**Kick-off: competition aircraft with two wing stores and a drop glider**

A university team needs a radio-controlled, electric, fixed-wing aircraft for this season's design-build-fly contest. They want the first one flying early, because the pilots need practice more than polish. We build three a year. Money is tight, so treat it as a cheap product.

Fixed by the rules:
- Span no more than 1,830 mm.
- One half-litre drinks bottle outside under each wing, 63 mm across and 205 mm long, up to 0.8 kg each when filled.
- A small glider of up to 250 g under the belly, released in flight. It takes no radio commands, steers itself and flashes a light once free.
- Propulsion battery no more than 100 Wh. The propulsion circuit is made dead by one part pulled out by hand, from outside and behind the propeller.
- On loss of radio signal the throttle closes and the glider stays on.

Our targets:
- Propulsion at 22.2 V and 1,200 W.
- No more than 4.2 kg with the glider and two empty bottles.
- Five-minute flights at up to 28 m/s.
- Turns of 4 g and landings of 3 g at full load.
- A paved runway, with at least 30 mm under the propeller when the aircraft stands level.
- Wing and tail each come off at the field with hand tools, because they will get broken and the aircraft travels by car. Every battery comes out for charging.

Our workshop can machine, weld, cast, mould, lay up composites, print, and cut sheet and timber. Engineering stockists and the model trade deliver within days. Avoid anything that needs tooling paid for over hundreds of parts.

The designer's answer:

I start with the weights. My budget is 3.45 kg for the bare aircraft and 0.19 kg for the glider and empty bottles, 3.64 kg together. The heaviest take-off is 3.45 + 2 × 0.8 + 0.25 = 5.30 kg, or 52 N. A 3 g landing then puts 52 × 3 / 2 = 78 N on each main wheel.

I use the whole permitted span. With a 260 mm chord and the wing starting 78 mm from the centre line, the area is 2 × 0.837 × 0.26 = 0.435 m². At a lift coefficient of 1.2 it stalls at √(2 × 52 / (1.225 × 0.435 × 1.2)) = 12.8 m/s. A 200 mm chord would have less drag, but would stall at 14.5 m/s and leave less depth for spars. The section is flat-bottomed and 30 mm thick, so panels can be built on a flat bench.

**Room under the belly**

The glider decides the undercarriage. Its inverted V tail hangs 20 mm above the runway, 250 mm behind the main axles, so it touches at about 4.5° nose up. A tailwheel aircraft stands steeper than that, so I choose a nose wheel. The main axles are at 73 % of the chord, behind the estimated balance point of 44 to 48 %.

A 15 x 8 inch propeller has a radius of 190.5 mm. With its axis 225 mm up, it clears the ground by 34.5 mm. Direct drive from a bought 470 rpm/V outrunner gives about 9,000 rpm, and 1.0 N m at that speed is 940 W at the shaft. The pitch speed is 0.203 × 150 = 30 m/s, just above the target. The motor sits on a printed nylon truss ahead of the frame, where its weight balances the long tail.

The main gear is one bow of 7075 aluminium, laser cut from 15 mm plate and then grooved on the mill. Two separate legs would each put 78 N × 117 mm = 9.1 N m into plywood through bolts 12 mm apart, some 760 N a bolt. In one bow, a level landing's moment stays in the metal. The weakest beam section, in the middle between the two pairs of bolts, sees 78 × 117 = 9,100 N mm, about 80 MPa.

**A frame and wing without moulds**

A moulded fuselage shell would need a plug and a mould for three aircraft a year. Instead I laser-cut 3 mm plywood: five upright frames, three decks, two side rails and two keels, slotted together on six 6 mm carbon tubes. The frame stays open, so the batteries and their plugs can be reached. Shapes that tubes and servos meet at odd angles are printed in PA12.

The wing is routed polystyrene foam with lightening bays, covered in iron-on film. Two 12 x 10 mm carbon spars run uncut from tip to tip. Plug-in halves would pack shorter, but would put a joint where the bending is greatest. Each half lifts 26 N at 1 g, less 8 N of bottle and 4 N of wing: 14 N acting 0.47 m outside the clamp, or 6.6 N m. At 4 g that is 26 N m on a section modulus of 176 mm³, or 150 MPa if both spars share it equally. The lift acts ahead of them, so the front one carries more than its half; its share is to be worked out before the static test.

A printed saddle and cap clamp the spars on rubber cords. Four M4 and four M3 screws release the whole wing. A key glued between the spars centres it.

The bottles hang from plywood ribs between the inner and outer wing panels, each on a printed pylon with two straps. Their middles lie near half chord, so filling them moves the balance aft by only about 4 % of the chord. A fully lowered aileron passes its bottle with about 3.5 mm to spare.

**A long tail on a thin boom**

The tailplane has 0.163 m² at an arm of 1.16 m, a tail volume of 0.163 × 1.16 / (0.435 × 0.26) = 1.67. That is generous, and it has to be, because the boom bends. Both boom tubes are 16 x 14 mm high-modulus carbon. They turn the tail by about 0.0017 rad per newton, which I estimate brings the neutral point forward to 65 % of the chord at 28 m/s. Thick-walled 12 mm tubes would share the spars' outside size, but would weigh 21 g more, turn the tail by 0.003 rad per newton and bring the neutral point to 57 %. An aircraft of 5.3 kg that gets out of control can hurt someone, so I take the wider tubes. I still count the boom as the design's main risk, because the neutral point is an estimate until the bending is measured, which must come before the first flight.

The boom parts at an aluminium coupler. The front tube is glued in, and the rear one slides in and is held by one M3 cross screw. The tail leads run inside the boom to a six-pin plug there, with slack looped in the tail mount so that the plug can be drawn out. A foam sleeve round the plug fills the bore.

**Six servos of one kind**

I size the controls for full throw at 28 m/s, where the dynamic pressure is 480 Pa, with an assumed hinge-moment coefficient of 0.2. One bought mini servo, rated at 0.3 N m and 0.6 N m stalled, does every job:
- Each aileron needs 480 × 0.412 × 0.055² × 0.2 = 0.12 N m and gets 0.31.
- The two elevators together need 0.31 N m. Their 22 mm horn on a 16 mm servo arm raises the rated torque to 0.41. This is the tightest of the flying controls.
- The rudder needs about 0.06 N m and gets 0.30.
- The nose leg turns in two 688 ball bearings, also at 0.30 N m. It carries only about a quarter of the weight.
- The glider latch gets 0.3 / 0.016 = 19 N.

For the latch, a hook on the servo arm would be simpler, but the servo would carry the glider. I use a 3 mm pin borne on both sides of a lug, so the servo only slides it. At 4 g the glider pulls 10 N, and at a friction coefficient of 0.3 the pin, which slides in the lug and in both its bearings, needs about 6 N, plus the share of two sponge pads that push the glider off. The lug is a wedge, so drag helps it out of its pocket.

The glider has flat foam-board surfaces on a 6 mm carbon boom. Its own circuit board drives four sub-micro servos and the light, and a reed switch tells it when it has left the latch.

**Power and wiring**

A six-cell 4,500 mAh pack holds 22.2 × 4.5 = 99.9 Wh. 1,200 W draws 54 A, so the controller and fuse are 80 A types. The fuse is the arming part: it pulls out sideways under the tray, more than 200 mm behind the propeller. A separate two-cell pack feeds the receiver and servos, so pulling the fuse leaves the controls alive.

**Building it and taking it apart**

The gear bow is bolted between its two frames first, because decks and rails then close round it. Bulkheads, tray, nose gear with motor, and floor with latch follow, then the boom and stringers. The wing is built outward along its spars, and the tail is finished on its own boom. Stores and glider come next, then the propeller, and the fuse last. At the field the aileron leads unplug at the receiver.

**Check against the brief**

- Span: met at 1,830 mm with nothing to spare. Any growth at the glue lines must be sanded off the end ribs.
- Mass: 3.64 kg by budget against 4.2 kg, to be weighed. It depends on light foam of about 33 kg/m³. At 150 kg/m³ I estimate a balance at 55 %, which leaves only 10 % of the chord to the neutral point at 28 m/s.
- Bottles and glider: places provided for both; retention and release to be tested. The glider's budget is 0.19 − 2 × 0.022 = 0.15 kg against 0.25 kg.
- 4 g turns and 3 g landings: the gear bow has ample margin on paper in a level landing, 80 MPa against a yield strength of about 500 MPa. The spars, the boom, the glued plywood and the printed clamp and nose gear need a static test.
- 22.2 V, 1,200 W and 100 Wh: met by the rated values; the pack's 99.9 Wh leaves almost nothing to spare. The power drawn with this propeller is to be measured.
- Five minutes: using 80 % of the pack allows a mean of 960 W. To be flown.
- 28 m/s: to be tested. The boom is soft in torsion and I have not analysed flutter, so the flutter speed must be worked out before release, and speed is then to be raised in steps.
- Propeller clearance: met, 34.5 mm against 30 mm.
- Arming part: met, by a fuse pulled out at the open port side, 217 mm behind the propeller.
- Signal loss: set in the receiver, to be tested on the bench.
- Wing and tail removal: met, with eight screws and one screw. The team must say whether its car takes a wing 1.83 m long.
- Batteries out: they are held only by straps or hook-and-loop pads. The radio pack's way out past the boom is to be tried.
- Glider steering and light: to be tested. It has no receiver for commands.
- Three a year: met without dedicated tooling.
- Cost: not costed. Parts and building hours must be added up before release, which will also show how early the first can fly.

One restriction remains for the pilot. With the glider on, the aircraft must leave the ground nearly flat, at 18 m/s or more, and land as flat. The length of the team's runway is still to be asked. An upright V tail on the glider would remove that limit, and is the first change I would make if the runway proves short.

design.py (build123d, millimetres) builds the pieces and their assembly, and ends with product, the parts list, where each made piece names the folder of its shop programs. Its other words: bodies: what moves as one, the first standing still; joins: how the copies of a body hold; joints: a tree, each at 0 in the pose drawn; stops: copies that meet at the end of a range; loops: pins that close a linkage; rolls: how it runs on the floor; cables: drawn only; order: each copy with the way it comes from, and how far; show: about six seconds of the product at work; along: threaded on before the wire is fixed; carries: the load of its use; yearly: how many are made in a year; spec: the ratings, loads, sizes and flows of such a product; drives: what moves each axis; tools: tool points with their payload; balances: it walks, flies, swims or balances. Part 1 of 4:

FILE: design.py
"""Design/Build/Fly competition aircraft with two wing stores and a drop glider. x to port, y aft from the wing's leading edge, z up."""
import math
from functools import cache
from types import SimpleNamespace

from build123d import *


CUT = Mode.SUBTRACT
SIDES = (-1, 1)  # starboard, port
X, Y, Z = Vector(1, 0, 0), Vector(0, 1, 0), Vector(0, 0, 1)
PLAY, SOCKET_PLAY = 0.2, 0.3  # in cut slots, and in the printed sockets of tubes
PLY = 3
LEAD_IN = 0.5

# Frame
FRAME_W, FRAME_H, AXIS_Z = 127, 134, 225
FRONT_Y, MID_Y, REAR_Y = -107, 75, 318
GEAR_FRAME_YS = (179, 197)
TOP_DECK_Z, TRAY_Z, FLOOR_Z = 263, 195, 155
TOP_DECK_W, TRAY_W, FLOOR_W = 110, 100, 90
EAR_X, FLOOR_TAB = 46, 20
TRAY_TAB = (22, 46)
RAIL_X, RAIL_H, RAIL_TAB = 52, 24, (6, 19)
COLUMN_X, CROSSBAR_Z = 44, (178, 212)
STRINGER_D, STRINGER_BORE, ROD_BORE = 6, 4, 5  # the tail's rods have the thinner wall
CORNER_STRINGERS = [(s * 61, AXIS_Z + k * 65) for k in (1, -1) for s in SIDES]
SIDE_STRINGERS = [(s * 53, 232) for s in SIDES]
BRACE_Z, BRACE_SLOPE, BRACE_HALF, WINDOW_X = 233, 0.7, 6, 47
KEEL_X, KEEL_H, KEEL_TAPER = 26, 15, (-80, 30)  # two keels under the tray take the nose wheel's drag off the front bulkhead
KEEL_FRONT_TAB, KEEL_REAR_TAB, KEEL_TOP_TABS, KEEL_HOLE = (164, 186), (183, 191), ((-86, -60), (32, 60)), (-95, 178)

# Boom
TUBE_D, TUBE_BORE, BOOM_Z = 12, 10, 279
BOOM_START, BOOM_END = -98, 1220
SLEEVE = 20
BOOM_D, BOOM_BORE = 16, 14  # wider than the spars, so that the tail holds its angle
COUPLER_Y, COUPLER_L, COUPLER_W, COUPLER_BORE = 672, 50, 22, 16.03  # square bar, reamed to the tubes
DOWEL_D, DOWEL_L, DOWEL_HOLE, DOWEL_TOP, DOWEL_YS = 2, 20, 2.05, 10, (121, 659, 1202)  # they clock the boom in the saddle, the coupler and the tail mount
BOOM_SCREW_Y, BOOM_SCREW_HOLE, TAIL_PLUG, TAIL_PLUG_Y = 685, 3.1, (13, 20), 692  # the tail comes off at the coupler; the plug is drawn with its foam sleeve
TAIL_LOOP_XS, TAIL_LOOP_Z = (-16, -10), 312  # the rudder's and the elevator's lead each lie in a loop inside the tail mount, which lets their plug come out of the boom

# Wing: Clark Y in per cent of the chord, each row a station, its height and the way of the surface there
UPPER = [(0, 3.5, 0, 1), (2.5, 6.5, 1, 0.72), (10, 9.6, 1, 0.26), (31, 11.7, 1, 0), (60, 9.15, 1, -0.16), (100, 0.6, 1, -0.25)]
LOWER = [(0, 3.5, 0, -1), (2.5, 1.2, 1, -0.42), (8, 0, 1, 0)]
SPAN, CHORD, WING_T, WING_Z = 1830, 260, 30, 287
ROOT_X, PANEL = 78, 414
SEAM_X = ROOT_X + PLY + PANEL + PLY / 2
OUTER_MID_X = SEAM_X + PLY / 2 + PANEL / 2
SPARS = [(96, 14), (146, 12)]  # aft of the leading edge, above the flat underside
FILM = 0.2  # every flying surface is covered in iron-on film, which is 0.04 thick and drawn thicker
BAY_R = 5.5  # lightening bays go right through the cores, between full-depth ribs and spar webs under the film
WING_BAY_XS = [(14, 76), (86, 146), (156, 258), (268, 328), (338, 400)]
INNER_BAY_ROWS, OUTER_BAY_ROWS = [(106, 136), (156, 226)], [(30, 86), (106, 136), (156, 182)]  # the inner panel, by which the aircraft is lifted, is solid as far as the front spar
LEAD_SLOT, LEAD_SLOT_W, LEAD_EXIT = (58, 8.5), 6.2, 14  # for the aileron's lead, which leaves the film that far from the root
AILERON_Y, AILERON_Z, AILERON_DROOP = 205, 11.5, 13  # hinge line
AILERON_HINGES = (35, 235, 379)
HINGE_GAP, END_GAP, BEVEL = 0.5, 1, 22
HINGE_D, HINGE_L, HINGE_HOLE = 3, 18, 3.1  # each shank lies in solid foam over its whole length
HORN_T, HORN_SLOT = 2, (7, 25, 5)
FLANGE_W, FLANGE_L, FLANGE_T = 30, 26, 1.2  # a horn's flange spreads the pushrod's force over the foam
HATCH, HATCH_T, HATCH_RAIL, HATCH_SCREW_YS = (*(x - PANEL / 2 for x in WING_BAY_XS[2]), *OUTER_BAY_ROWS[0]), 2, (14, 5), (41, 75)  # it closes the bay of the aileron's servo
SERVO_RIB, SERVO_RIB_TAB = (37, 85, 21.5), (52, 70)

# Wing clamp
CLAMP_W, CLAMP_END, SADDLE_TOP, CAP_TOP = 50, 166, 299, 309
CORD_D, CORD_L, CORD_GROOVE = 3, 44, (3.8, 2.4)  # a rubber cord under each spar, squeezed by a fifth, presses it into the cap
CLAMP_SCREWS = [(s * 13, y) for y in (110, 132) for s in SIDES]
LIP_SCREWS = [(s * 15, y) for y in (83, 160) for s in SIDES]
CLAMP_SEAT_Z, LIP_Z = 304, 303
KEY_W, KEY_YS, KEY_ZS = 8, (99, 143), (294, 304)  # a key between the spars centres the wing in the clamp

# Stores
BOTTLE_D, BOTTLE_L, BOTTLE_Y, BOTTLE_Z = 63, 205, 31, 242
PYLON_W, PYLON_END, PYLON_FRONTS = 22, AILERON_Y - 2, (12, 57)
BOTTLE_SHOULDER, CHOCK_Z, STOP_Z, STOP_T = 51, 263, 256, 5
PYLON_BOLTS, PYLON_BOLT_Z, PYLON_TAB = (90, 170), 281, 22
STRAP_W, STRAP_T, BOTTLE_STRAPS, STRAP_SLOT_Z = 16, 1, (140, 183), 277

# Tailplane
TAIL_Y, TAIL_Z, TAIL_T = 1172, 297, 20
TAIL_RIG = 3  # degrees nose down about the underside at the rear rod, so that the elevator is near neutral in cruise
TAIL_ROOT_X, TAIL_PANEL, TAIL_CHORDS, TIP_T = 38, 406, (220, 181), 3
TAIL_RODS, TAIL_ROD_Z, TAIL_ROD_X = (56, 79), 4.5, 5
RIB_W, TAIL_BAYS, TAIL_BAY_ROW = 8, (14, 78, 5), (14, 129)  # the first bay, their pitch and number; their front and rear
ELEVATOR_Y, ELEVATOR_Z, ELEVATOR_DROOP = 138, 7.5, 10  # hinge line
ELEVATOR_HINGES, ELEVATOR_BAY = (9, 166, 322), (150, 20)  # the hinges lie on ribs; a bay's front, and the strip behind it
JOINER_AT, JOINER_W, JOINER_WALL, JOINER_R, ELEVATOR_HORN = (10, 0.5), 6, 1, 0.5, 22  # a square tube aft of and below the hinge keys horn and halves together
MOUNT_END, MOUNT_WALL, MOUNT_BAND, SOCKET_Y, SOCKET_D, CASE_HALF = 134, 1, 17, 12, 16.1, 13

# Fin: half of a symmetric section, in per cent of the chord
FIN_HALF = [(0, 0.6, 1, 1.5), (5, 3, 1, 0.23), (30, 5, 1, 0), (73, 2.8, 1, -0.09)]
FIN_TE = 0.35
FIN_Y, FIN_Z, FIN_PANEL, FIN_CHORDS = 1176, 318, 295, (197, 138)
FIN_RODS, FIN_ROD_FOOT = [TAIL_Y + y - FIN_Y for y in TAIL_RODS], 287
FIN_BAYS, FIN_BAY_FRONT, FIN_HINGE_BLOCK = (10, 53, 5), 12, 26
FIN_SLIT = (2, 20)
RUDDER_HINGES, RUDDER_HORN, RUDDER_SLOT = (18, 114, 220), 16, 18

# Motor
MOTOR_D, MOTOR_L, MOTOR_Y, MOTOR_CROSS = 47, 50, -253, 30
PLATE_W, PLATE_T, PLATE_PITCH, HEAD_T = 57, 3, 45, 9
FOOT_PITCH, FOOT_T = (106, 112), 5
PROP_D, PROP_PITCH, PROP_HUB, DRIVER_T, PROP_STUD = 381, 203, 11, 3, 24  # 15 x 8 inch
LEAD_HOLE_AT = MOTOR_CROSS / 2 * math.cos(math.radians(45))

# Landing gear
WHEEL_D, WHEEL_W, HUB_W, AXLE_D, AXLE_Z = 60, 8, 9.6, 5, 30
LEG_X, LEG_TOP, LEG_FOOT, LEG_T, LEG_W, BEAM_H = 176, 196, 63, 15, 11, 9
GROOVE_W, TOP_GROOVE, PRONG_T = 9, 3, 6
LEG_BOLTS, LEG_BOLT_Z, PRONG_SCREW_ZS = (42, 54), 187.5, (69, 79)
LEG_LUG, LEG_LUG_H = (24, 36, 60, 76), 13  # the beam deepens round its bolts
MAIN_Y = GEAR_FRAME_YS[0] + PLY + LEG_T / 2
NOSE_Y, POST_D, JOURNAL_D = -117, 12, 8
POST_FOOT, FORK_TOP, POST_TOP = 64, 76, 220
HOUSING_Z, HOUSING_T = (157, 204), 3
BEARING_SEAT, BEARING_W = 16.05, 5  # two 688 bearings in retaining compound
HOUSING_BOLTS = [(s * 19, z) for z in (165, 180) for s in SIDES]
FORK_W, FORK_GAP, FORK_PIN_Z, TOMMY_Z, TILLER_PIN_Z = 24, HUB_W + 0.8, 70, 83, 215
MAIN_AXLE, NOSE_AXLE, AXLE_THREAD = 10, 16, 6
MAIN_X = LEG_X - PRONG_T - MAIN_AXLE / 2
BAND_X, BAND_Z, BAND_SCREW_Z = (-19, 10), (188, 204), 194

# Servos and linkages
SERVO_BODY, SERVO_W, SERVO_H = (-22.5, 7.5), 13, 30
SERVO_HOLES, SERVO_LUG, ARM = (-26.5, 11.5), (-8, -6), 16
# a clevis reaches from its pin to its end, and is slotted as far as its throat
MINI = SimpleNamespace(rod=2, pin=2, plate=2, arm=ARM, arm_z=4, reach=12, throat=6, prong=1.2)
MICRO = SimpleNamespace(rod=1.6, pin=1, plate=1.2, arm=10, arm_z=2.6, reach=8.5, throat=4, prong=0.8)
SHORT_LINK, STEERING_X = 26, 4

# Latch
LUG_Y, LUG_W, LATCH_Z, PIN_Z, PIN_D, PIN_L, STROKE = 224, 10, 134, 143, 3, 30, 12
LUG_T, LUG_TIP, LUG_H = 8, 4, 14  # a wedge: drag cams it out, and it doesn't go in tail first
OVERRUN = 1  # the slider's stops lie this far beyond the servo's end points
LATCH_PLAY, MAGNET_Y, REED = 0.4, 218, (205, 14)  # the magnet lies over the reed switch's rear end, where it pulls hardest
LATCH_Y, SLIDER_Y, SLIDER_L, SLIDER_EYE = (212, 268), 242, 10, 256
LATCH_SCREWS = [(0, 217), (0, 236)]
REST_YS, REST_L, REST_STEM, REST_PAD, PAD_SQUEEZE, PAD_BITE = (145, 308), 10, 4, 8, 2.2, 0.6

# Equipment: width, length, height and the front face's y
PACK, RADIO_PACK, RECEIVER, CONTROLLER = (48, 140, 39, -82), (78, 38, 31, 26), (52, 30, 15, -24), (78, 30, 14, -80)
PACK_STRAPS = (-44, 8)
FUSE_AT, SWITCH_AT, PLUG_AT, RADIO_PLUG_AT = (44, -74), (-30, 298), (40, -12), (26, 100)
FUSE_BODY, FUSE_PITCH, FUSE_FLANGE, FUSE_DROP = (-14.5, 7, 34, 25), 46, 2.5, 14
PLUG, RADIO_PLUG = (10.5, 36, 21), (10.2, 20, 5.2)  # XT90 on edge, and XT30

# Glider
GLIDER_Z, POD_Y, POD, POD_WALL, LID_T = 109, 50, (40, 73, 29), 1.2, 1.5
POD_FLOOR, GLIDER_BOOM = -14, (110, 420)
BOARD, BOARD_Y, BOARD_Z = (36, 54, 1.6), 29, -10
BOARD_HOLES = [(s * 14.5, k * 23) for k in SIDES for s in SIDES]
PACK_SOCKET, SATELLITE_SOCKET, STROBE_PADS, SERVO_SOCKET_XS = (-14, 10), (12, -8), (0, -13), (-6, 5)  # on the board
GLIDER_WING_Y, GLIDER_WING_Z, GLIDER_HALF, GLIDER_CHORD, BOARD_FOAM = 205, 101, 117, 76, 4
GLIDER_TAIL_Y, GLIDER_TAIL, GLIDER_TAIL_ROOT, ANHEDRAL = 363, 124, 6, 45
FLAP_L, FLAP_HINGE, FLAP_GAP, FLAP_HORN_AT, FLAP_HORN, FLAP_LINK = 73, 56, 1.6, 66, 14, 30
STEADY_X, STEADY_Y, STEADY, STEADY_SQUEEZE = 35, 229, (8, 13), 0.3
GLIDER_PACK = (17, 45, 11)  # under the wing, where it balances the glider at a quarter of its chord
GLIDER_PLUG, GLIDER_PLUG_Y = (5.4, 18, 3), 179  # outside the pod, for charging


# ---------------------------------------------------------------- features

def at(origin, z=Z, x=None):
    return Plane(origin, x_dir=x, z_dir=z).location


def rect(x0, x1, y0, y1, mode=Mode.ADD, r=0):
    with Locations(((x0 + x1) / 2, (y0 + y1) / 2)):
        RectangleRounded(abs(x1 - x0), abs(y1 - y0), r, mode=mode) if r else Rectangle(abs(x1 - x0), abs(y1 - y0), mode=mode)


def slot(x0, x1, y0, y1):
    """The cut-out for a tab of that size."""
    rect(min(x0, x1) - PLAY / 2, max(x0, x1) + PLAY / 2, min(y0, y1) - PLAY / 2, max(y0, y1) + PLAY / 2, CUT)


def circles(d, places, mode=CUT):
    with Locations(*places):
        Circle(d / 2, mode=mode)


def outline(points, mode=Mode.ADD):
    area = sum(a[0] * b[1] - a[1] * b[0] for a, b in zip(points, [*points[1:], points[0]]))
    Polygon(*(points if area > 0 else points[::-1]), align=None, mode=mode)


def block(x0, x1, y0, y1, z0, z1, mode=Mode.ADD):
    with Locations(((x0 + x1) / 2, (y0 + y1) / 2, (z0 + z1) / 2)):
        Box(abs(x1 - x0), abs(y1 - y0), abs(z1 - z0), mode=mode)


def peg(d, start, way, length, mode=Mode.ADD):
    with Locations(at(start, way)):
        Cylinder(d / 2, length, align=(Align.CENTER, Align.CENTER, Align.MIN), mode=mode)


def bore(d, mouth, way, depth):
    """A hole with a lead-in at its mouth."""
    peg(d, mouth, way, depth, CUT)
    with Locations(at(mouth, way)):
        Cone(d / 2 + LEAD_IN, d / 2, LEAD_IN, align=(Align.CENTER, Align.CENTER, Align.MIN), mode=CUT)


def turned(points):
    """A solid of revolution about z from (radius, z) points."""
    with BuildPart() as part:
        with BuildSketch(Plane.XZ):
            outline(points)
        revolve(axis=Axis.Z)
    return part.part


def ring(outside, inside, length):
    with BuildPart() as part:
        with BuildSketch():
            Circle(outside / 2)
            Circle(inside / 2, mode=CUT)
        extrude(amount=length)
    return part.part


def mirrored(half):
    return half + [(-x, y) for x, y in half[::-1] if x]


def sloped(angle):
    """Aft, and down by that angle."""
    return Vector(0, math.cos(math.radians(angle)), -math.sin(math.radians(angle)))


RIGGED = Pos(0, TAIL_RODS[1]) * Rot(TAIL_RIG, 0, 0) * Pos(0, -TAIL_RODS[1])
ON_TAIL = Pos(0, TAIL_Y, TAIL_Z) * RIGGED


def on_tail(x, y, z):
    return (ON_TAIL * Pos(x, y, z)).position


# ---------------------------------------------------------------- linkages

def linkage(kind, servo, shaft, long_way, arm_way, eye):
    """Where a servo, its arm, its pushrod and the two clevises lie."""
    pin = servo + shaft * kind.arm_z + arm_way * kind.arm
    along = (eye - pin).normalized()
    return SimpleNamespace(
        servo=servo, axis=shaft, arm_way=arm_way, pin=pin, eye=eye, along=along, length=(eye - pin).length, case=at(servo, shaft, long_way), arm=at(servo, shaft, arm_way),
        rod=at(pin + along * (kind.throat + 1), shaft, along), clevises=[at(pin, shaft, along), at(eye, shaft, -along)])


def rod_length(kind, centres):
    """Each end stops 1 short of its clevis's slot."""
    return centres - 2 * (kind.throat + 1)


def rudder_hinge_y(height):
    """Aft of the fin's leading edge, at that height over its root."""
    return fin_chord(height) * FIN_HALF[-1][0] / 100 + HINGE_GAP


def fin_chord(height):
    return FIN_CHORDS[0] + (FIN_CHORDS[1] - FIN_CHORDS[0]) * height / FIN_PANEL


def rudder_point(height):
    return Vector(0, FIN_Y + rudder_hinge_y(height), FIN_Z + height)


RUDDER_AXIS = (rudder_point(FIN_PANEL) - rudder_point(0)).normalized()
RUDDER_AFT = RUDDER_AXIS.cross(X)
RUDDER_SERVO = Vector(-30, 1273, 319)
RUDDER_HORN_AT = rudder_point(0) + RUDDER_AXIS * ((RUDDER_SERVO - rudder_point(0)).dot(RUDDER_AXIS) + MINI.arm_z)
ELEVATOR_AT = on_tail(0, ELEVATOR_Y, ELEVATOR_Z)
ELEVATOR_HORN_X = TAIL_ROOT_X + END_GAP - HORN_T / 2
ELEVATOR_SERVO, ELEVATOR_ARM = Vector(ELEVATOR_HORN_X - MINI.arm_z, 1256, 287), sloped(75)  # the arm stands square to the pushrod
AILERON_SERVO_Y, AILERON_SERVO_Z = 69, 298
STEERING_SERVO = Vector(STEERING_X, NOSE_Y + math.sqrt(SHORT_LINK ** 2 - STEERING_X ** 2), TRAY_Z + PLY - SERVO_LUG[0])
LATCH_ARM = Vector(math.sqrt(ARM ** 2 - (STROKE / 2) ** 2), -STROKE / 2, 0)
LATCH_SERVO = Vector(0, SLIDER_EYE + SHORT_LINK, FLOOR_Z + SERVO_LUG[0]) - LATCH_ARM

LINKS = {
    **{f"{name} aileron": linkage(MINI, Vector(s * (OUTER_MID_X - MINI.arm_z), AILERON_SERVO_Y, AILERON_SERVO_Z), X * s, Y, -Z, Vector(s * OUTER_MID_X, AILERON_Y, AILERON_SERVO_Z - ARM))
       for name, s in zip(("starboard", "port"), SIDES)},
    "elevator": linkage(MINI, ELEVATOR_SERVO, X, Y, ELEVATOR_ARM, on_tail(ELEVATOR_HORN_X, ELEVATOR_Y, ELEVATOR_Z - ELEVATOR_HORN)),
    "rudder": linkage(MINI, RUDDER_SERVO, RUDDER_AXIS, -RUDDER_AFT, X, RUDDER_HORN_AT - X * RUDDER_HORN),
    "steering": linkage(MINI, STEERING_SERVO, Z, X, X, Vector(ARM, NOSE_Y, STEERING_SERVO.Z + MINI.arm_z)),
    "latch": linkage(MINI, LATCH_SERVO, -Z, -Y, LATCH_ARM.normalized(), Vector(0, SLIDER_EYE, PIN_Z)),
}


def glider_panel(tip, inboard, down):
    """A flat panel of the glider from its tip's leading edge on the underside, with its flap's hinge and linkage."""
    point = lambda along, aft, below=0: tip + inboard * along + Y * aft + down * below
    link = linkage(MICRO, point(FLAP_HORN_AT - MICRO.arm_z, FLAP_HINGE - FLAP_LINK, FLAP_HORN - MICRO.arm), inboard, Y, down, point(FLAP_HORN_AT, FLAP_HINGE, FLAP_HORN))
    return SimpleNamespace(point=point, inboard=inboard, down=down, link=link, lay=lambda along, aft, below=0: at(point(along, aft, below), down, Y))


def glider_tail_panel(s):
    c, n = math.cos(math.radians(ANHEDRAL)), math.sin(math.radians(ANHEDRAL))
    out, down = Vector(s * c, 0, -n), Vector(-s * n, 0, -c)
    return glider_panel(Vector(0, GLIDER_TAIL_Y, GLIDER_Z) + out * GLIDER_TAIL + down * (BOARD_FOAM / 2), -out, down)


PANELS = {
    **{f"glider {name} aileron": glider_panel(Vector(s * GLIDER_HALF, GLIDER_WING_Y, GLIDER_WING_Z), X * -s, -Z) for name, s in zip(("starboard", "port"), SIDES)},
    **{f"glider {name} ruddervator": glider_tail_panel(s) for name, s in zip(("starboard", "port"), SIDES)},
}


def servo_window(x, y, angle):
    """The cut-out and two screw holes for a mini servo whose shaft is at x, y."""
    with Locations(Location((x, y), angle)):
        slot(*SERVO_BODY, -SERVO_W / 2, SERVO_W / 2)
        circles(2.4, [(h, 0) for h in SERVO_HOLES])


def servo_seat(case, depth):
    """The same in a printed wall, with pilot holes."""
    with Locations(case):
        block(SERVO_BODY[0] - PLAY, SERVO_BODY[1] + PLAY, -SERVO_W / 2 - PLAY, SERVO_W / 2 + PLAY, -SERVO_H - 1, 0, CUT)
        block(SERVO_HOLES[0] - 2.8, SERVO_HOLES[1] + 2.8, -SERVO_W / 2 - PLAY, SERVO_W / 2 + PLAY, SERVO_LUG[0], 5, CUT)
        for h in SERVO_HOLES:
            peg(1.7, (h, 0, SERVO_LUG[0]), -Z, depth, CUT)


def pushrod(kind, centres):
    """Threaded at both ends: half a turn of a clevis sets the link by 0.2."""
    with BuildPart() as part:
        peg(kind.rod, (0, 0, 0), X, rod_length(kind, centres))
    return part.part


def make_aileron_pushrod():
    return pushrod(MINI, LINKS["port aileron"].length)


def make_elevator_pushrod():
    return pushrod(MINI, LINKS["elevator"].length)


def make_rudder_pushrod():
    return pushrod(MINI, LINKS["rudder"].length)


def make_short_pushrod():
    return pushrod(MINI, SHORT_LINK)


def make_glider_pushrod():
    return pushrod(MICRO, FLAP_LINK)


def horn_blade(reach, root):
    """x aft from the hinge line, y toward the eye."""
    with BuildSketch() as side:
        outline([(-1.5, reach - 2), *root, (1, reach + 2.8)])
        circles(6, [(0, reach)], Mode.ADD)
        circles(MINI.pin + PLAY, [(0, reach)])
    return side.sketch


def joiner_hole(x, y):
    slot(x - JOINER_W / 2, x + JOINER_W / 2, y - JOINER_W / 2, y + JOINER_W / 2)


AILERON_HORN = WING_Z + AILERON_Z - AILERON_SERVO_Z + ARM


def make_aileron_horn():
    """A tongue finds the aileron's slot, and the flange is glued on the bare foam round it."""
    front, back, tongue = HORN_SLOT[0] + 1.2, HORN_SLOT[1] - 1.2, AILERON_Z - HORN_SLOT[2] + 0.5
    with BuildPart() as part:
        extrude(horn_blade(AILERON_HORN, [(front, AILERON_Z + 0.5), (front, tongue), (back, tongue), (back, AILERON_Z + 1)]), HORN_T / 2, both=True)
        block(HORN_SLOT[0], HORN_SLOT[0] + FLANGE_L, AILERON_Z, AILERON_Z + FLANGE_T, -FLANGE_W / 2, FLANGE_W / 2)
    return part.part


def make_elevator_horn():
    with BuildPart() as part:
        with BuildSketch():
            add(horn_blade(ELEVATOR_HORN, [(4, 8), (1.3, 2), (1.3, -1), (3, -6.5), (30, -3), (30, 7)]))
            joiner_hole(*JOINER_AT)
        extrude(amount=HORN_T)
    return part.part


JOINER_HALF = TAIL_ROOT_X + END_GAP + PLY


def make_elevator_joiner():
    with BuildPart() as part:
        with BuildSketch(Plane.YZ):
            RectangleRounded(JOINER_W, JOINER_W, JOINER_R)
            Rectangle(JOINER_W - 2 * JOINER_WALL, JOINER_W - 2 * JOINER_WALL, mode=CUT)
        extrude(amount=JOINER_HALF, both=True)
    return part.part


# ---------------------------------------------------------------- frame

def stringer_holes():
    circles(STRINGER_D + PLAY, CORNER_STRINGERS + SIDE_STRINGERS)
    for x, z in CORNER_STRINGERS:
        rect(x, x + math.copysign(5, x), z, z + math.copysign(5, z - AXIS_Z), CUT)


def bulkhead_blank(window_top, window_foot):
    """The outline with its cross brace, the stringers' seats and the boom sleeve's window."""
    rect(-FRAME_W / 2, FRAME_W / 2, AXIS_Z - FRAME_H / 2, AXIS_Z + FRAME_H / 2)
    rect(-16, 16, AXIS_Z, AXIS_Z + FRAME_H / 2 + 2)  # a hump over the boom's window
    for z, way in ((window_top, 1), (window_foot, -1)):
        half = (abs(z - BRACE_Z) - BRACE_HALF) / BRACE_SLOPE
        outline([(0, BRACE_Z + way * BRACE_HALF), (half, z), (-half, z)], CUT)
    rise = WINDOW_X * BRACE_SLOPE - BRACE_HALF
    for s in SIDES:
        outline([(s * BRACE_HALF / BRACE_SLOPE, BRACE_Z), (s * WINDOW_X, BRACE_Z + rise), (s * WINDOW_X, BRACE_Z - rise)], CUT)
    slot(-SLEEVE / 2, SLEEVE / 2, BOOM_Z - SLEEVE / 2, BOOM_Z + SLEEVE / 2)
    stringer_holes()


FEET = [(s * FOOT_PITCH[0] / 2, AXIS_Z + k * FOOT_PITCH[1] / 2) for k in (1, -1) for s in SIDES]


def make_front_bulkhead():
    with BuildPart() as part:
        with BuildSketch(), Locations((0, -AXIS_Z)):
            bulkhead_blank(265, 199)
            for s in SIDES:
                slot(s * EAR_X, s * FRAME_W / 2, TRAY_Z, TRAY_Z + PLY)
                slot(s * KEEL_X, s * (KEEL_X + PLY), *KEEL_FRONT_TAB)
            circles(3.4, FEET + HOUSING_BOLTS)
        extrude(amount=PLY)
    return part.part


def make_main_bulkhead():
    with BuildPart() as part:
        with BuildSketch(), Locations((0, -AXIS_Z)):
            bulkhead_blank(TOP_DECK_Z, TRAY_Z + PLY)
            rect(-FLOOR_TAB / 2, FLOOR_TAB / 2, FLOOR_Z, FLOOR_Z + PLY + 1)
            slot(-TRAY_W / 2, TRAY_W / 2, TRAY_Z, TRAY_Z + PLY)
            for s in SIDES:
                slot(s * EAR_X, s * FRAME_W / 2, TOP_DECK_Z, TOP_DECK_Z + PLY)
                slot(s * RAIL_X, s * (RAIL_X + PLY), *(TOP_DECK_Z + PLY + h for h in RAIL_TAB))
                slot(s * KEEL_X, s * (KEEL_X + PLY), *KEEL_REAR_TAB)
        extrude(amount=PLY)
    return part.part


def make_gear_frame():
    foot, top = AXIS_Z - FRAME_H / 2, AXIS_Z + FRAME_H / 2
    side = [(36, CROSSBAR_Z[0]), (36, foot), (FLOOR_W / 2 + PLAY / 2, foot), (FLOOR_W / 2 + PLAY / 2, FLOOR_Z), (55, FLOOR_Z), (55, foot), (FRAME_W / 2, foot),
            (FRAME_W / 2, top), (60, top + 2), (58, top + 12), (49, top + 12), (COLUMN_X, top - 6), (COLUMN_X, CROSSBAR_Z[1])]
    with BuildPart() as part:
        with BuildSketch(), Locations((0, -AXIS_Z)):
            outline(mirrored(side))
            stringer_holes()
            for s in SIDES:
                slot(s * RAIL_X, s * (RAIL_X + PLY), TOP_DECK_Z + PLY, TOP_DECK_Z + PLY + RAIL_H)
                slot(s * TRAY_TAB[0], s * TRAY_TAB[1], TRAY_Z, TRAY_Z + PLY)
                circles(3.4, [(s * x, LEG_BOLT_Z) for x in LEG_BOLTS])
        extrude(amount=PLY)
    return part.part


def make_side_rail():
    foot = TOP_DECK_Z + PLY
    with BuildPart() as part:
        with BuildSketch():
            rect(MID_Y + PLY, REAR_Y, 0, RAIL_H)
            rect(MID_Y, REAR_Y + PLY, *RAIL_TAB)
            outline([(80, RAIL_H), (86, RAIL_H + 9), (158, RAIL_H + 9), (166, RAIL_H)])  # cradle under the spars
            circles(TUBE_D + PLAY, [(y, WING_Z + z - foot) for y, z in SPARS])
        extrude(amount=PLY)
    return part.part


def make_top_deck():
    with BuildPart() as part:
        with BuildSketch():
            rect(-TOP_DECK_W / 2, TOP_DECK_W / 2, MID_Y + PLY, REAR_Y)
            for s in SIDES:
                rect(s * EAR_X, s * FRAME_W / 2, MID_Y, MID_Y + 9)
                rect(s * EAR_X, s * FRAME_W / 2, REAR_Y - 6, REAR_Y + PLY)
                for y in GEAR_FRAME_YS:
                    slot(s * COLUMN_X, s * FRAME_W / 2, y, y + PLY)
            rect(-36, 36, 90, 160, CUT, r=8)
            with Locations(SWITCH_AT):
                Rectangle(12.8, 19.1, mode=CUT)  # panel cut-out of a 21 x 15 rocker switch
        extrude(amount=PLY)
    return part.part


def make_tray():
    with BuildPart() as part:
        with BuildSketch():
            rect(-TRAY_W / 2, TRAY_W / 2, FRONT_Y + PLY, GEAR_FRAME_YS[0])
            for s in SIDES:
                rect(s * EAR_X, s * FRAME_W / 2, FRONT_Y, FRONT_Y + 9)
                rect(s * TRAY_TAB[0], s * TRAY_TAB[1], GEAR_FRAME_YS[0] - 1, GEAR_FRAME_YS[0] + PLY)
                for y in PACK_STRAPS:
                    rect(s * PACK[0] / 2, s * 42, y - 2, y + STRAP_W + 2, CUT, r=1.5)
                for tab in KEEL_TOP_TABS:
                    slot(s * KEEL_X, s * (KEEL_X + PLY), *tab)
            rect(-26, 14, 92, 165, CUT, r=8)
            circles(3.4, [(FUSE_AT[0], FUSE_AT[1] + k * FUSE_PITCH / 2) for k in SIDES])
            servo_window(STEERING_SERVO.X, STEERING_SERVO.Y, 0)
        extrude(amount=PLY)
    return part.part


def make_keel():
    front, foot, rail = FRONT_Y + PLY, AXIS_Z - FRAME_H / 2, TRAY_Z - KEEL_H
    with BuildPart() as part:
        with BuildSketch():
            outline([(front, foot), (KEEL_TAPER[0], foot), (KEEL_TAPER[1], rail), (MID_Y, rail), (MID_Y, TRAY_Z), (front, TRAY_Z)])
            rect(FRONT_Y, front, *KEEL_FRONT_TAB)
            rect(MID_Y, MID_Y + PLY, *KEEL_REAR_TAB)
            for tab in KEEL_TOP_TABS:
                rect(*tab, TRAY_Z, TRAY_Z + PLY)
            circles(9, [KEEL_HOLE])  # for the steering servo's lead
        extrude(amount=PLY)
    return part.part


def make_floor():
    with BuildPart() as part:
        with BuildSketch():
            rect(-FLOOR_W / 2, FLOOR_W / 2, MID_Y, REAR_Y + PLY)
            for y in (MID_Y, REAR_Y):
                slot(-FLOOR_TAB / 2, FLOOR_TAB / 2, y, y + PLY)
            for y in REST_YS:
                slot(-REST_STEM / 2, REST_STEM / 2, y - REST_L / 2, y + REST_L / 2)
            circles(3.2, LATCH_SCREWS)
            servo_window(LATCH_SERVO.X, LATCH_SERVO.Y, -90)
        extrude(amount=PLY)
    return part.part


def make_boom_cap():
    """Closes the boom's front end; the tail's leads leave it downward."""
    with BuildPart() as part:
        block(-13.5, 13.5, -2, 0, -14, 13)
        block(-SLEEVE / 2, SLEEVE / 2, 0, 17, -SLEEVE / 2, SLEEVE / 2)
        chamfer(part.faces().sort_by(Axis.Y)[-1].edges(), LEAD_IN)
        bore(BOOM_D + SOCKET_PLAY, (0, 17, 0), -Y, 17 - (BOOM_START - FRONT_Y))
        block(-4, 4, 1, BOOM_START - FRONT_Y, -SLEEVE / 2, 4, CUT)
    return part.part


def make_boom_sleeve():
    with BuildPart() as part:
        block(-SLEEVE / 2, SLEEVE / 2, -2, PLY, -SLEEVE / 2, SLEEVE / 2)
        chamfer(part.faces().sort_by(Axis.Y)[0].edges(), LEAD_IN)
        block(-12, 12, PLY, PLY + 2.5, -12, 12)
        bore(BOOM_D + SOCKET_PLAY, (0, PLY + 2.5, 0), -Y, 10)
    return part.part


def boom(start, end, holes):
    """Origin on its axis at the wing's leading edge; all its cross holes lie in one plane."""
    with BuildPart() as part:
        peg(BOOM_D, (0, start, 0), Y, end - start)
        peg(BOOM_BORE, (0, start, 0), Y, end - start, CUT)
        for y, d in holes:
            peg(d, (0, y, -BOOM_D), Z, 2 * BOOM_D, CUT)
    return part.part


def make_front_boom():
    return boom(BOOM_START, COUPLER_Y, [(y, DOWEL_HOLE) for y in DOWEL_YS[:2]])


def make_rear_boom():
    return boom(COUPLER_Y, BOOM_END, [(BOOM_SCREW_Y, BOOM_SCREW_HOLE), (DOWEL_YS[2], DOWEL_HOLE)])


def make_boom_coupler():
    """Glued on the front tube; the rear tube slides in against that one's end and is held by a cross screw."""
    w = COUPLER_W / 2
    with BuildPart() as part:
        Box(COUPLER_W, COUPLER_L, COUPLER_W)
        for k in SIDES:
            bore(COUPLER_BORE, (0, k * COUPLER_L / 2, 0), Y * -k, COUPLER_L / 2)
        peg(DOWEL_HOLE, (0, DOWEL_YS[1] - COUPLER_Y, -w), Z, w + DOWEL_TOP, CUT)
        peg(BOOM_SCREW_HOLE, (0, BOOM_SCREW_Y - COUPLER_Y, -w), Z, w, CUT)
        peg(3, (0, BOOM_SCREW_Y - COUPLER_Y, 0), Z, w, CUT)
    return part.part


def make_spar_key():
    with BuildPart() as part:
        with BuildSketch(Plane.YZ):
            rect(*KEY_YS, *KEY_ZS)
            circles(TUBE_D + 0.05, [(y, WING_Z + z) for y, z in SPARS])
        extrude(amount=KEY_W / 2, both=True)
    return part.part


def key_pocket(zero):
    """zero: the height of the piece's origin."""
    w = KEY_W / 2 + PLAY
    block(-w, w, KEY_YS[0] - PLAY, KEY_YS[1] + PLAY, KEY_ZS[0] - SOCKET_PLAY - zero, KEY_ZS[1] + SOCKET_PLAY - zero, CUT)


def make_wing_saddle():
    """Origin on the boom's axis at the wing's leading edge. Its square nose keys it into the middle bulkhead."""
    top = SADDLE_TOP - BOOM_Z
    with BuildPart() as part:
        block(-SLEEVE / 2, SLEEVE / 2, MID_Y - 1, CLAMP_END, -SLEEVE / 2, SLEEVE / 2)
        chamfer(part.faces().sort_by(Axis.Y)[0].edges(), LEAD_IN)
        block(-CLAMP_W / 2, CLAMP_W / 2, MID_Y + PLY, CLAMP_END, SLEEVE / 2 - 1, top)
        bore(BOOM_D + SOCKET_PLAY, (0, CLAMP_END, 0), -Y, 100)
        for y, z in SPARS:
            axis = WING_Z + z - BOOM_Z
            peg(TUBE_D + SOCKET_PLAY, (-CLAMP_W, y, axis - SOCKET_PLAY / 2), X, 2 * CLAMP_W, CUT)
            block(-CORD_L / 2 - 0.5, CORD_L / 2 + 0.5, y - CORD_GROOVE[0] / 2, y + CORD_GROOVE[0] / 2, axis - TUBE_D / 2 - CORD_GROOVE[1], axis, CUT)
        key_pocket(BOOM_Z)
        peg(DOWEL_HOLE, (0, DOWEL_YS[0], -SLEEVE / 2), Z, SLEEVE / 2 + DOWEL_TOP, CUT)
        for x, y in CLAMP_SCREWS:
            peg(5, (x, y, top), -Z, 8, CUT)
        for x, y in LIP_SCREWS:
            peg(4, (x, y, top), -Z, 7, CUT)
    return part.part


def make_wing_cap():
    """Origin under it at the wing's leading edge."""
    (y0, z0), (y1, z1) = [(y, WING_Z + z - SOCKET_PLAY / 2 - SADDLE_TOP) for y, z in SPARS]
    top, lip, seat = CAP_TOP - SADDLE_TOP, LIP_Z - SADDLE_TOP, TUBE_D + SOCKET_PLAY
    with BuildPart() as part:
        with BuildSketch(Plane.YZ) as side:
            rect(y0 - 8, y1 + 8, 0, top)
            fillet(side.vertices().group_by(Axis.Y)[-1], 7.5)
            rect(MID_Y - 1, CLAMP_END, 0, lip)
            for y, z in ((y0, z0), (y1, z1)):
                circles(seat, [(y, z)])
                rect(y - seat / 2, y + seat / 2, -1, z, CUT)
        extrude(amount=CLAMP_W / 2, both=True)
        key_pocket(SADDLE_TOP)
        with Locations(*[(x, y, top) for x, y in CLAMP_SCREWS]):
            CounterBoreHole(2.25, 6, CAP_TOP - CLAMP_SEAT_Z)
        with Locations(*[(x, y, lip) for x, y in LIP_SCREWS]):
            Hole(1.7)
    return part.part


# ---------------------------------------------------------------- flying surfaces: x along the span, y aft, z up from the flat side

def surface(table, along, high):
    """Two tangent arcs between each row and the next; along and high are the millimetres of one per cent."""
    rows = [(Vector(y * along, z * high), Vector(dy * along, dz * high).normalized()) for y, z, dy, dz in table]
    with BuildLine() as line:
        for (a, s), (b, t) in zip(rows, rows[1:]):
            apex = a + s * ((b - a).cross(t).Z / s.cross(t).Z)
            weights = (b - apex).length, (a - apex).length, (b - a).length
            joint = (a * weights[0] + b * weights[1] + apex * weights[2]) / sum(weights)
            TangentArc(a, joint, tangent=s)
            TangentArc(joint, b, tangent=b - a)
    return line.edges()


def per_cent(chord, thickness):
    return chord / 100, thickness / max(row[1] for row in UPPER)


def face_up(section):
    return Sketch([face if face.normal_at().Z > 0 else -face for face in section.faces()])


@cache
def aerofoil(chord, thickness):
    along, high = per_cent(chord, thickness)
    with BuildSketch() as section:
        with BuildLine():
            add(surface(UPPER, along, high) + surface(LOWER, along, high))
            Polyline((LOWER[-1][0] * along, 0), (chord, 0), (chord, UPPER[-1][1] * high))
        make_face()
    return face_up(section)


def fin_ends(chord):
    """The half section's corners at the nose, at the hinge and at the trailing edge."""
    return [(y * chord / 100, z * chord / 100) for y, z, *_ in (FIN_HALF[0], FIN_HALF[-1], (100, FIN_TE))]


@cache
def fin_half_section(chord):
    nose, hinge, _ = fin_ends(chord)
    with BuildSketch() as section:
        with BuildLine():
            add(surface(FIN_HALF, chord / 100, chord / 100))
            Polyline(hinge, (hinge[0], 0), (0, 0), nose)
        make_face()
    return face_up(section)


def fin_section(chord):
    nose, hinge, end = fin_ends(chord)
    with BuildSketch() as section:
        with BuildLine():
            add(surface(FIN_HALF, chord / 100, chord / 100))
            Polyline(hinge, end, (chord, 0))
            Line((0, 0), nose)
            mirror(about=Plane.XZ)
        make_face()
    return face_up(section)


def film(whole):
    """The covering round a section."""
    with BuildSketch() as section:
        add(whole)
        offset(amount=FILM, kind=Kind.INTERSECTION)
        add(whole, mode=CUT)
    return face_up(section)


def bay_plan(bays):
    """Each bay: its two ends along the span, its front, and its rear at either end."""
    with BuildSketch() as plan:
        for x0, x1, front, rear0, rear1 in bays:
            outline([(x0, front), (x1, front), (x1, rear1), (x0, rear0)])
        fillet(plan.vertices(), BAY_R)
    return plan.sketch


def between_ribs(first, pitch, count):
    return [(first + k * pitch, first + (k + 1) * pitch - RIB_W) for k in range(count)]


def cut_bays(plan):
    extrude(plan, WING_T + 1, dir=Z, mode=CUT)


def slots_from_below(places, width, length):
    """Along the span, round-topped about each place."""
    with BuildSketch(Plane.YZ.offset(-1)) as section:
        for y, z in places:
            with Locations((y, 0)):
                SlotCenterToCenter(2 * z, width, rotation=90)
    extrude(section.sketch, length + 2, dir=X, mode=CUT)


def span_loft(root, tip, start, end, mode=Mode.ADD):
    loft([Plane.YZ.offset(start) * root, Plane.YZ.offset(end) * tip], ruled=True, mode=mode)


def ahead_of(whole, y):
    with BuildSketch() as section:
        add(whole)
        rect(y, 300, -40, 40, CUT)
    return face_up(section)


def nose_bevels(hinge_y, hinge_z):
    """What lies ahead of a control surface's two nose bevels."""
    y, lean = hinge_y + HINGE_GAP, 30 * math.tan(math.radians(BEVEL))
    with BuildSketch() as section:
        outline([(y, hinge_z), (y + lean, hinge_z - 30), (-5, hinge_z - 30), (-5, hinge_z + 30), (y + lean, hinge_z + 30)])
    return section.sketch


def flap_section(whole, hinge_y, hinge_z):
    with BuildSketch() as section:
        add(whole)
        add(nose_bevels(hinge_y, hinge_z), mode=CUT)
    return face_up(section)


@cache
def wing_core(outer):
    with BuildPart() as part:
        extrude(Plane.YZ * ahead_of(aerofoil(CHORD, WING_T), AILERON_Y - HINGE_GAP if outer else CHORD), PANEL, dir=X)
        slots_from_below(SPARS, TUBE_D + PLAY, PANEL)
        slots_from_below([LEAD_SLOT], LEAD_SLOT_W, PANEL)
    return part.part


def wing_bays(outer):
    return bay_plan([(*xs, front, rear, rear) for front, rear in (OUTER_BAY_ROWS if outer else INNER_BAY_ROWS) for xs in WING_BAY_XS])


def make_inner_panel():
    with BuildPart() as part:
        add(wing_core(False))
        cut_bays(wing_bays(False))
    return part.part


def make_outer_panel():
    with BuildPart() as part:
        add(wing_core(True))
        cut_bays(wing_bays(True))
        for x in AILERON_HINGES:
            peg(HINGE_HOLE, (x, AILERON_Y, AILERON_Z), -Y, HINGE_L + 1, CUT)
    return part.part


def make_inner_film():
    with BuildPart() as part:
        extrude(Plane.YZ * film(aerofoil(CHORD, WING_T)), PANEL, dir=X)
        for x in (LEAD_EXIT, PANEL - LEAD_EXIT):
            peg(10, (x, LEAD_SLOT[0], -1), Z, 2, CUT)
    return part.part


def make_outer_film():
    with BuildPart() as part:
        extrude(Plane.YZ * ahead_of(film(aerofoil(CHORD, WING_T)), AILERON_Y - HINGE_GAP), PANEL, dir=X)
        extrude(bay_plan([(*WING_BAY_XS[2], *HATCH[2:], HATCH[3])]), 1, both=True, mode=CUT)
    return part.part


@cache
def aileron_core():
    with BuildPart() as part:
        extrude(Plane.YZ.offset(END_GAP) * flap_section(aerofoil(CHORD, WING_T), AILERON_Y, AILERON_Z), PANEL - 2 * END_GAP, dir=X)
    return part.part


def make_aileron():
    with BuildPart() as part:
        add(aileron_core())
        for x in AILERON_HINGES:
            peg(HINGE_HOLE, (x, AILERON_Y, AILERON_Z), sloped(AILERON_DROOP), HINGE_L + 1, CUT)
        with BuildSketch():
            with Locations((PANEL / 2, AILERON_Y + (HORN_SLOT[0] + HORN_SLOT[1]) / 2)):
                SlotOverall(HORN_SLOT[1] - HORN_SLOT[0], HORN_T + PLAY, rotation=90)
        extrude(amount=HORN_SLOT[2], mode=CUT)
    return part.part


def make_aileron_film():
    w = FLANGE_W / 2 + PLAY
    with BuildPart() as part:
        extrude(Plane.YZ.offset(END_GAP) * flap_section(film(aerofoil(CHORD, WING_T)), AILERON_Y, AILERON_Z), PANEL - 2 * END_GAP, dir=X)
        block(PANEL / 2 - w, PANEL / 2 + w, AILERON_Y, AILERON_Y + HORN_SLOT[0] + FLANGE_L + PLAY, -1, 1, CUT)
    return part.part


SERVO_RIB_X = SERVO_LUG[0] - MINI.arm_z - PLY
RAIL_AT = HATCH[1] - HATCH_RAIL[0] / 2
HATCH_SCREWS = [(s * RAIL_AT, y) for s in SIDES for y in HATCH_SCREW_YS]


def make_servo_hatch():
    x0, x1, y0, y1 = HATCH
    with BuildPart() as part:
        with BuildSketch():
            rect(x0 + 0.4, x1 - 0.4, y0 + 0.4, y1 - 0.4, r=BAY_R)
            slot(SERVO_RIB_X, SERVO_RIB_X + PLY, *SERVO_RIB_TAB)
            with Locations((0, AILERON_SERVO_Y)):
                SlotOverall(26, 5, rotation=90, mode=CUT)  # for the servo's arm
            circles(2.6, HATCH_SCREWS)
        extrude(amount=HATCH_T)
    return part.part


@cache
def rail_blank():
    """Origin on its screws' line at the wing's leading edge; its +x side fits the end of the servo's bay."""
    with BuildPart() as part:
        with BuildSketch() as plan:
            rect(-HATCH_RAIL[0] / 2, HATCH_RAIL[0] / 2, HATCH[2], HATCH[3])
            fillet(plan.vertices().group_by(Axis.X)[-1], BAY_R)
        extrude(amount=HATCH_RAIL[1])
    return part.part


def make_hatch_rail():
    with BuildPart() as part:
        add(rail_blank())
        for y in HATCH_SCREW_YS:
            peg(1.6, (0, y, 0), Z, HATCH_RAIL[1], CUT)
    return part.part


def make_end_rib():
    with BuildPart() as part:
        with BuildSketch():
            add(aerofoil(CHORD, WING_T))
            circles(TUBE_D + PLAY, SPARS)
        extrude(amount=PLY)
    return part.part


def make_seam_rib():
    bolt_z = PYLON_BOLT_Z - WING_Z
    with BuildPart() as part:
        with BuildSketch():
            add(aerofoil(CHORD, WING_T))
            for y in PYLON_BOLTS:
                rect(y - PYLON_TAB / 2, y + PYLON_TAB / 2, bolt_z - 5, 3, r=2)
            circles(3.4, [(y, bolt_z) for y in PYLON_BOLTS])
            circles(TUBE_D + PLAY, SPARS)
            rect(36, 80, 6, 21, CUT, r=5)  # for the aileron's lead
        extrude(amount=PLY)
    return part.part


def make_servo_rib():
    y0, y1, top = SERVO_RIB
    with BuildPart() as part:
        with BuildSketch() as side:
            rect(y0, y1, HATCH_T, top)
            fillet(side.vertices().group_by(Axis.Y)[-1], 3)
            rect(*SERVO_RIB_TAB, 0, HATCH_T)
            servo_window(AILERON_SERVO_Y, AILERON_SERVO_Z - WING_Z, 0)
        extrude(amount=PLY)
    return part.part


def handed(part, side):
    """The port piece as it is, or the starboard one as its mirror image."""
    with BuildPart() as other:
        add(part)
        if side < 0:
            mirror(about=Plane.YZ, mode=Mode.REPLACE)
    return other.part


@cache
def tailplane_core():
    with BuildPart() as part:
        span_loft(*(ahead_of(aerofoil(c, TAIL_T), ELEVATOR_Y - HINGE_GAP) for c in TAIL_CHORDS), 0, TAIL_PANEL)
        slots_from_below([(y, TAIL_ROD_Z) for y in TAIL_RODS], STRINGER_D + PLAY, TAIL_PANEL)
    return part.part


def tail_bays():
    return bay_plan([(*xs, *TAIL_BAY_ROW, TAIL_BAY_ROW[1]) for xs in between_ribs(*TAIL_BAYS)])


def tailplane(side):
    with BuildPart() as part:
        add(tailplane_core())
        cut_bays(tail_bays())
        for x in ELEVATOR_HINGES:
            peg(HINGE_HOLE, (x, ELEVATOR_Y, ELEVATOR_Z), -Y, HINGE_L + 1, CUT)
    return handed(part.part, side)


def tail_film(side):
    with BuildPart() as part:
        span_loft(*(ahead_of(film(aerofoil(c, TAIL_T)), ELEVATOR_Y - HINGE_GAP) for c in TAIL_CHORDS), 0, TAIL_PANEL)
    return handed(part.part, side)


def make_port_tailplane():
    return tailplane(1)


def make_starboard_tailplane():
    return tailplane(-1)

def elevator_section(chord):
    """Aft of the hinge line, before it is bevelled; its top is one arc at root and tip alike."""
    with BuildSketch() as rear:
        add(aerofoil(chord, TAIL_T))
        rect(-5, ELEVATOR_Y, -40, 40, CUT)
    top = Wire(rear.edges().filter_by(GeomType.CIRCLE))
    crest, end = sorted((top @ 0, top @ 1), key=lambda p: p.X)
    with BuildSketch() as section:
        with BuildLine():
            ThreePointArc(crest, top @ 0.5, end)
            Polyline(end, (chord, 0), (ELEVATOR_Y, 0), crest)
        make_face()
    return face_up(section)


ELEVATOR_XS = (END_GAP + PLY, TAIL_PANEL - END_GAP)


@cache
def elevator_core():
    with BuildPart() as part:
        span_loft(*(elevator_section(c) for c in TAIL_CHORDS), *ELEVATOR_XS)
        extrude(Plane.YZ * nose_bevels(ELEVATOR_Y, ELEVATOR_Z), TAIL_PANEL, dir=X, mode=CUT)
    return part.part


def elevator_bays():
    """The last one is left solid, where the elevator is narrow."""
    front, strip = ELEVATOR_BAY
    rear = lambda x: TAIL_CHORDS[0] + (TAIL_CHORDS[1] - TAIL_CHORDS[0]) * x / TAIL_PANEL - strip
    return bay_plan([(x0, x1, front, rear(x0), rear(x1)) for x0, x1 in between_ribs(*TAIL_BAYS)[:-1]])


def make_elevator_rib():  # leads the joiner's torque into the whole root face
    with BuildPart() as part:
        with BuildSketch():
            add(flap_section(elevator_section(TAIL_CHORDS[0]), ELEVATOR_Y, ELEVATOR_Z))
            joiner_hole(ELEVATOR_Y + JOINER_AT[0], ELEVATOR_Z - JOINER_AT[1])
        extrude(amount=PLY)
    return part.part


def elevator(side):
    with BuildPart() as part:
        add(elevator_core())
        cut_bays(elevator_bays())
        for x in ELEVATOR_HINGES:
            peg(HINGE_HOLE, (x, ELEVATOR_Y, ELEVATOR_Z), sloped(ELEVATOR_DROOP), HINGE_L + 1, CUT)
    return handed(part.part, side)


def elevator_film(side):
    with BuildPart() as part:
        span_loft(*(flap_section(film(elevator_section(c)), ELEVATOR_Y, ELEVATOR_Z) for c in TAIL_CHORDS), *ELEVATOR_XS)
    return handed(part.part, side)


def make_port_elevator():
    return elevator(1)


def make_starboard_elevator():
    return elevator(-1)


def make_tail_tip():
    with BuildPart() as part:
        with BuildSketch():
            add(aerofoil(TAIL_CHORDS[1], TAIL_T))
            with Locations(*[(y, 0) for y in TAIL_RODS]):
                SlotCenterToCenter(2 * TAIL_ROD_Z, STRINGER_D + PLAY, rotation=90, mode=CUT)
        extrude(amount=TIP_T)
    return part.part


@cache
def fin_core():
    with BuildPart() as part:
        span_loft(*(fin_half_section(c) for c in FIN_CHORDS), 0, FIN_PANEL)
        for y in FIN_RODS:
            peg(STRINGER_D + PLAY, (-1, y, 0), X, FIN_PANEL + 2, CUT)
    return part.part


FIN_FORWARD = Vector(-RUDDER_AFT.Z, -RUDDER_AFT.Y, 0)  # square to the hinge line, in a fin half


def fin_bays():
    """The lowest stops short of the hinge that lies beside the horn."""
    strips = [FIN_HINGE_BLOCK] + [RIB_W] * FIN_BAYS[2]
    return bay_plan([(*xs, FIN_BAY_FRONT, *(rudder_hinge_y(x) - strip for x in xs)) for xs, strip in zip(between_ribs(*FIN_BAYS), strips)])


def cut_fin_slit():
    with BuildSketch() as plan:
        with Locations((FIN_PANEL, FIN_RODS[1])):
            SlotOverall(2 * FIN_SLIT[1], FIN_SLIT[0])
    extrude(plan.sketch, 12, mode=CUT)


def fin_half(side):
    with BuildPart() as part:
        add(fin_core())
        cut_bays(fin_bays())
        for x in RUDDER_HINGES:
            peg(HINGE_HOLE, (x, rudder_hinge_y(x), 0), FIN_FORWARD, HINGE_L + 4, CUT)
        if side > 0:
            cut_fin_slit()
    return handed(part.part, side)


def make_fin_film():
    """It lies as the starboard half does."""
    with BuildPart() as part:
        span_loft(*(ahead_of(film(fin_section(c)), fin_ends(c)[1][0] - FILM) for c in FIN_CHORDS), 0, FIN_PANEL)
        cut_fin_slit()
    return part.part


def make_starboard_fin_half():
    return fin_half(1)


def make_port_fin_half():
    return fin_half(-1)


def make_fin_tip():
    with BuildPart() as part:
        with BuildSketch():
            add(fin_section(FIN_CHORDS[1]))
            circles(STRINGER_D + PLAY, [(y, 0) for y in FIN_RODS])
        extrude(amount=TIP_T)
    return part.part


def rudder_section(height):
    """The rudder lies on its port face."""
    chord = fin_chord(height)
    nose, half, end = rudder_hinge_y(height) + HINGE_GAP, fin_ends(chord)[1][1], 2 * FIN_TE * chord / 100
    low, high = half * math.tan(math.radians(23)), 0.85 * half * math.tan(math.radians(34))
    return [(nose, half), (nose + low, 0), (chord, 0), (chord, end), (nose + high, 2 * half - (2 * half - end) * high / (chord - nose))]


def rudder_frame():
    """In the rudder: the origin on the hinge line at the fin's root, x up the hinge line, z square to the middle plane."""
    root, tip = (Vector(h, rudder_hinge_y(h), rudder_section(h)[0][1]) for h in (0, FIN_PANEL))
    trail = Vector(0, FIN_CHORDS[0], FIN_TE * FIN_CHORDS[0] / 100)
    return Plane(root, x_dir=tip - root, z_dir=(tip - root).cross(trail - root))


def rudder_station(height):
    frame = rudder_frame()
    return frame.origin + frame.x_dir * (height / RUDDER_AXIS.Z)


RUDDER_ENDS = (END_GAP, FIN_PANEL - 1.5 * END_GAP)


@cache
def rudder_core():
    with BuildPart() as part:
        for height in RUDDER_ENDS:
            with BuildSketch(Plane.YZ.offset(height)):
                outline(rudder_section(height))
        loft(ruled=True)
    return part.part


def rudder_flange(margin):
    """The horn's flange on the rudder's port face."""
    root = rudder_station(RUDDER_HORN_AT.Z - FIN_Z)
    with BuildSketch(Plane((root.X, root.Y, 0), x_dir=-FIN_FORWARD, z_dir=Z)) as plan:
        rect(4.5 - margin, 4.5 + FLANGE_L + margin, 10 - FLANGE_W - margin, 10 + margin)
    return plan.sketch


def make_rudder_horn():
    """It lies as the rudder does: the flange is glued on the port face, and the blade goes through the slot."""
    frame = rudder_frame()
    blade = Plane(rudder_station(RUDDER_HORN_AT.Z - FIN_Z), x_dir=frame.y_dir, z_dir=frame.x_dir)
    with BuildPart() as part:
        extrude(blade * horn_blade(RUDDER_HORN, [(4.5, 6), (4.5, -8), (RUDDER_SLOT - 2, -8), (RUDDER_SLOT - 2, 6)]), HORN_T / 2, both=True)
        split(bisect_by=Plane.XY.offset(-FLANGE_T / 2))
        extrude(rudder_flange(0), FLANGE_T, dir=-Z)
    return part.part


def make_rudder_film():
    with BuildPart() as part:
        for height in RUDDER_ENDS:
            _, foot, heel, end, crest = rudder_section(height)
            with BuildSketch(Plane.YZ.offset(height)):
                outline([foot, heel, end, crest, (crest[0], crest[1] + FILM), (end[0] + FILM, end[1] + FILM), (heel[0] + FILM, -FILM), (foot[0], -FILM)])
        loft(ruled=True)
        extrude(rudder_flange(3), 1, both=True, mode=CUT)
        cut_rudder_slot()
    return part.part


def cut_rudder_slot():
    root = rudder_station(RUDDER_HORN_AT.Z - FIN_Z)
    with BuildSketch() as plan:
        with Locations((root.X, root.Y)):
            SlotOverall(2 * RUDDER_SLOT, HORN_T + PLAY, rotation=math.degrees(math.atan2(FIN_FORWARD.Y, FIN_FORWARD.X)))
    extrude(plan.sketch, 15, mode=CUT)


def make_rudder():
    with BuildPart() as part:
        add(rudder_core())
        for height in RUDDER_HINGES:
            peg(HINGE_HOLE, rudder_station(height), rudder_frame().y_dir, HINGE_L + 1, CUT)
        cut_rudder_slot()
    return part.part


def rigged_root(thickness):
    """The tailplane's root section at its angle."""
    return aerofoil(TAIL_CHORDS[0], thickness).rotate(Axis((TAIL_RODS[1], 0, 0), Z), TAIL_RIG)


def mount_room(thickness):
    """The hollow under the tail mount's shell."""
    with BuildSketch() as section:
        add(Pos(0, -MOUNT_WALL - 0.2) * rigged_root(thickness))
        rect(4, MOUNT_END - MOUNT_WALL, -5, 2.5)
        rect(4, MOUNT_END - MOUNT_WALL, -5, FIN_Z - TAIL_Z - MOUNT_WALL, Mode.INTERSECT)
    return face_up(section)
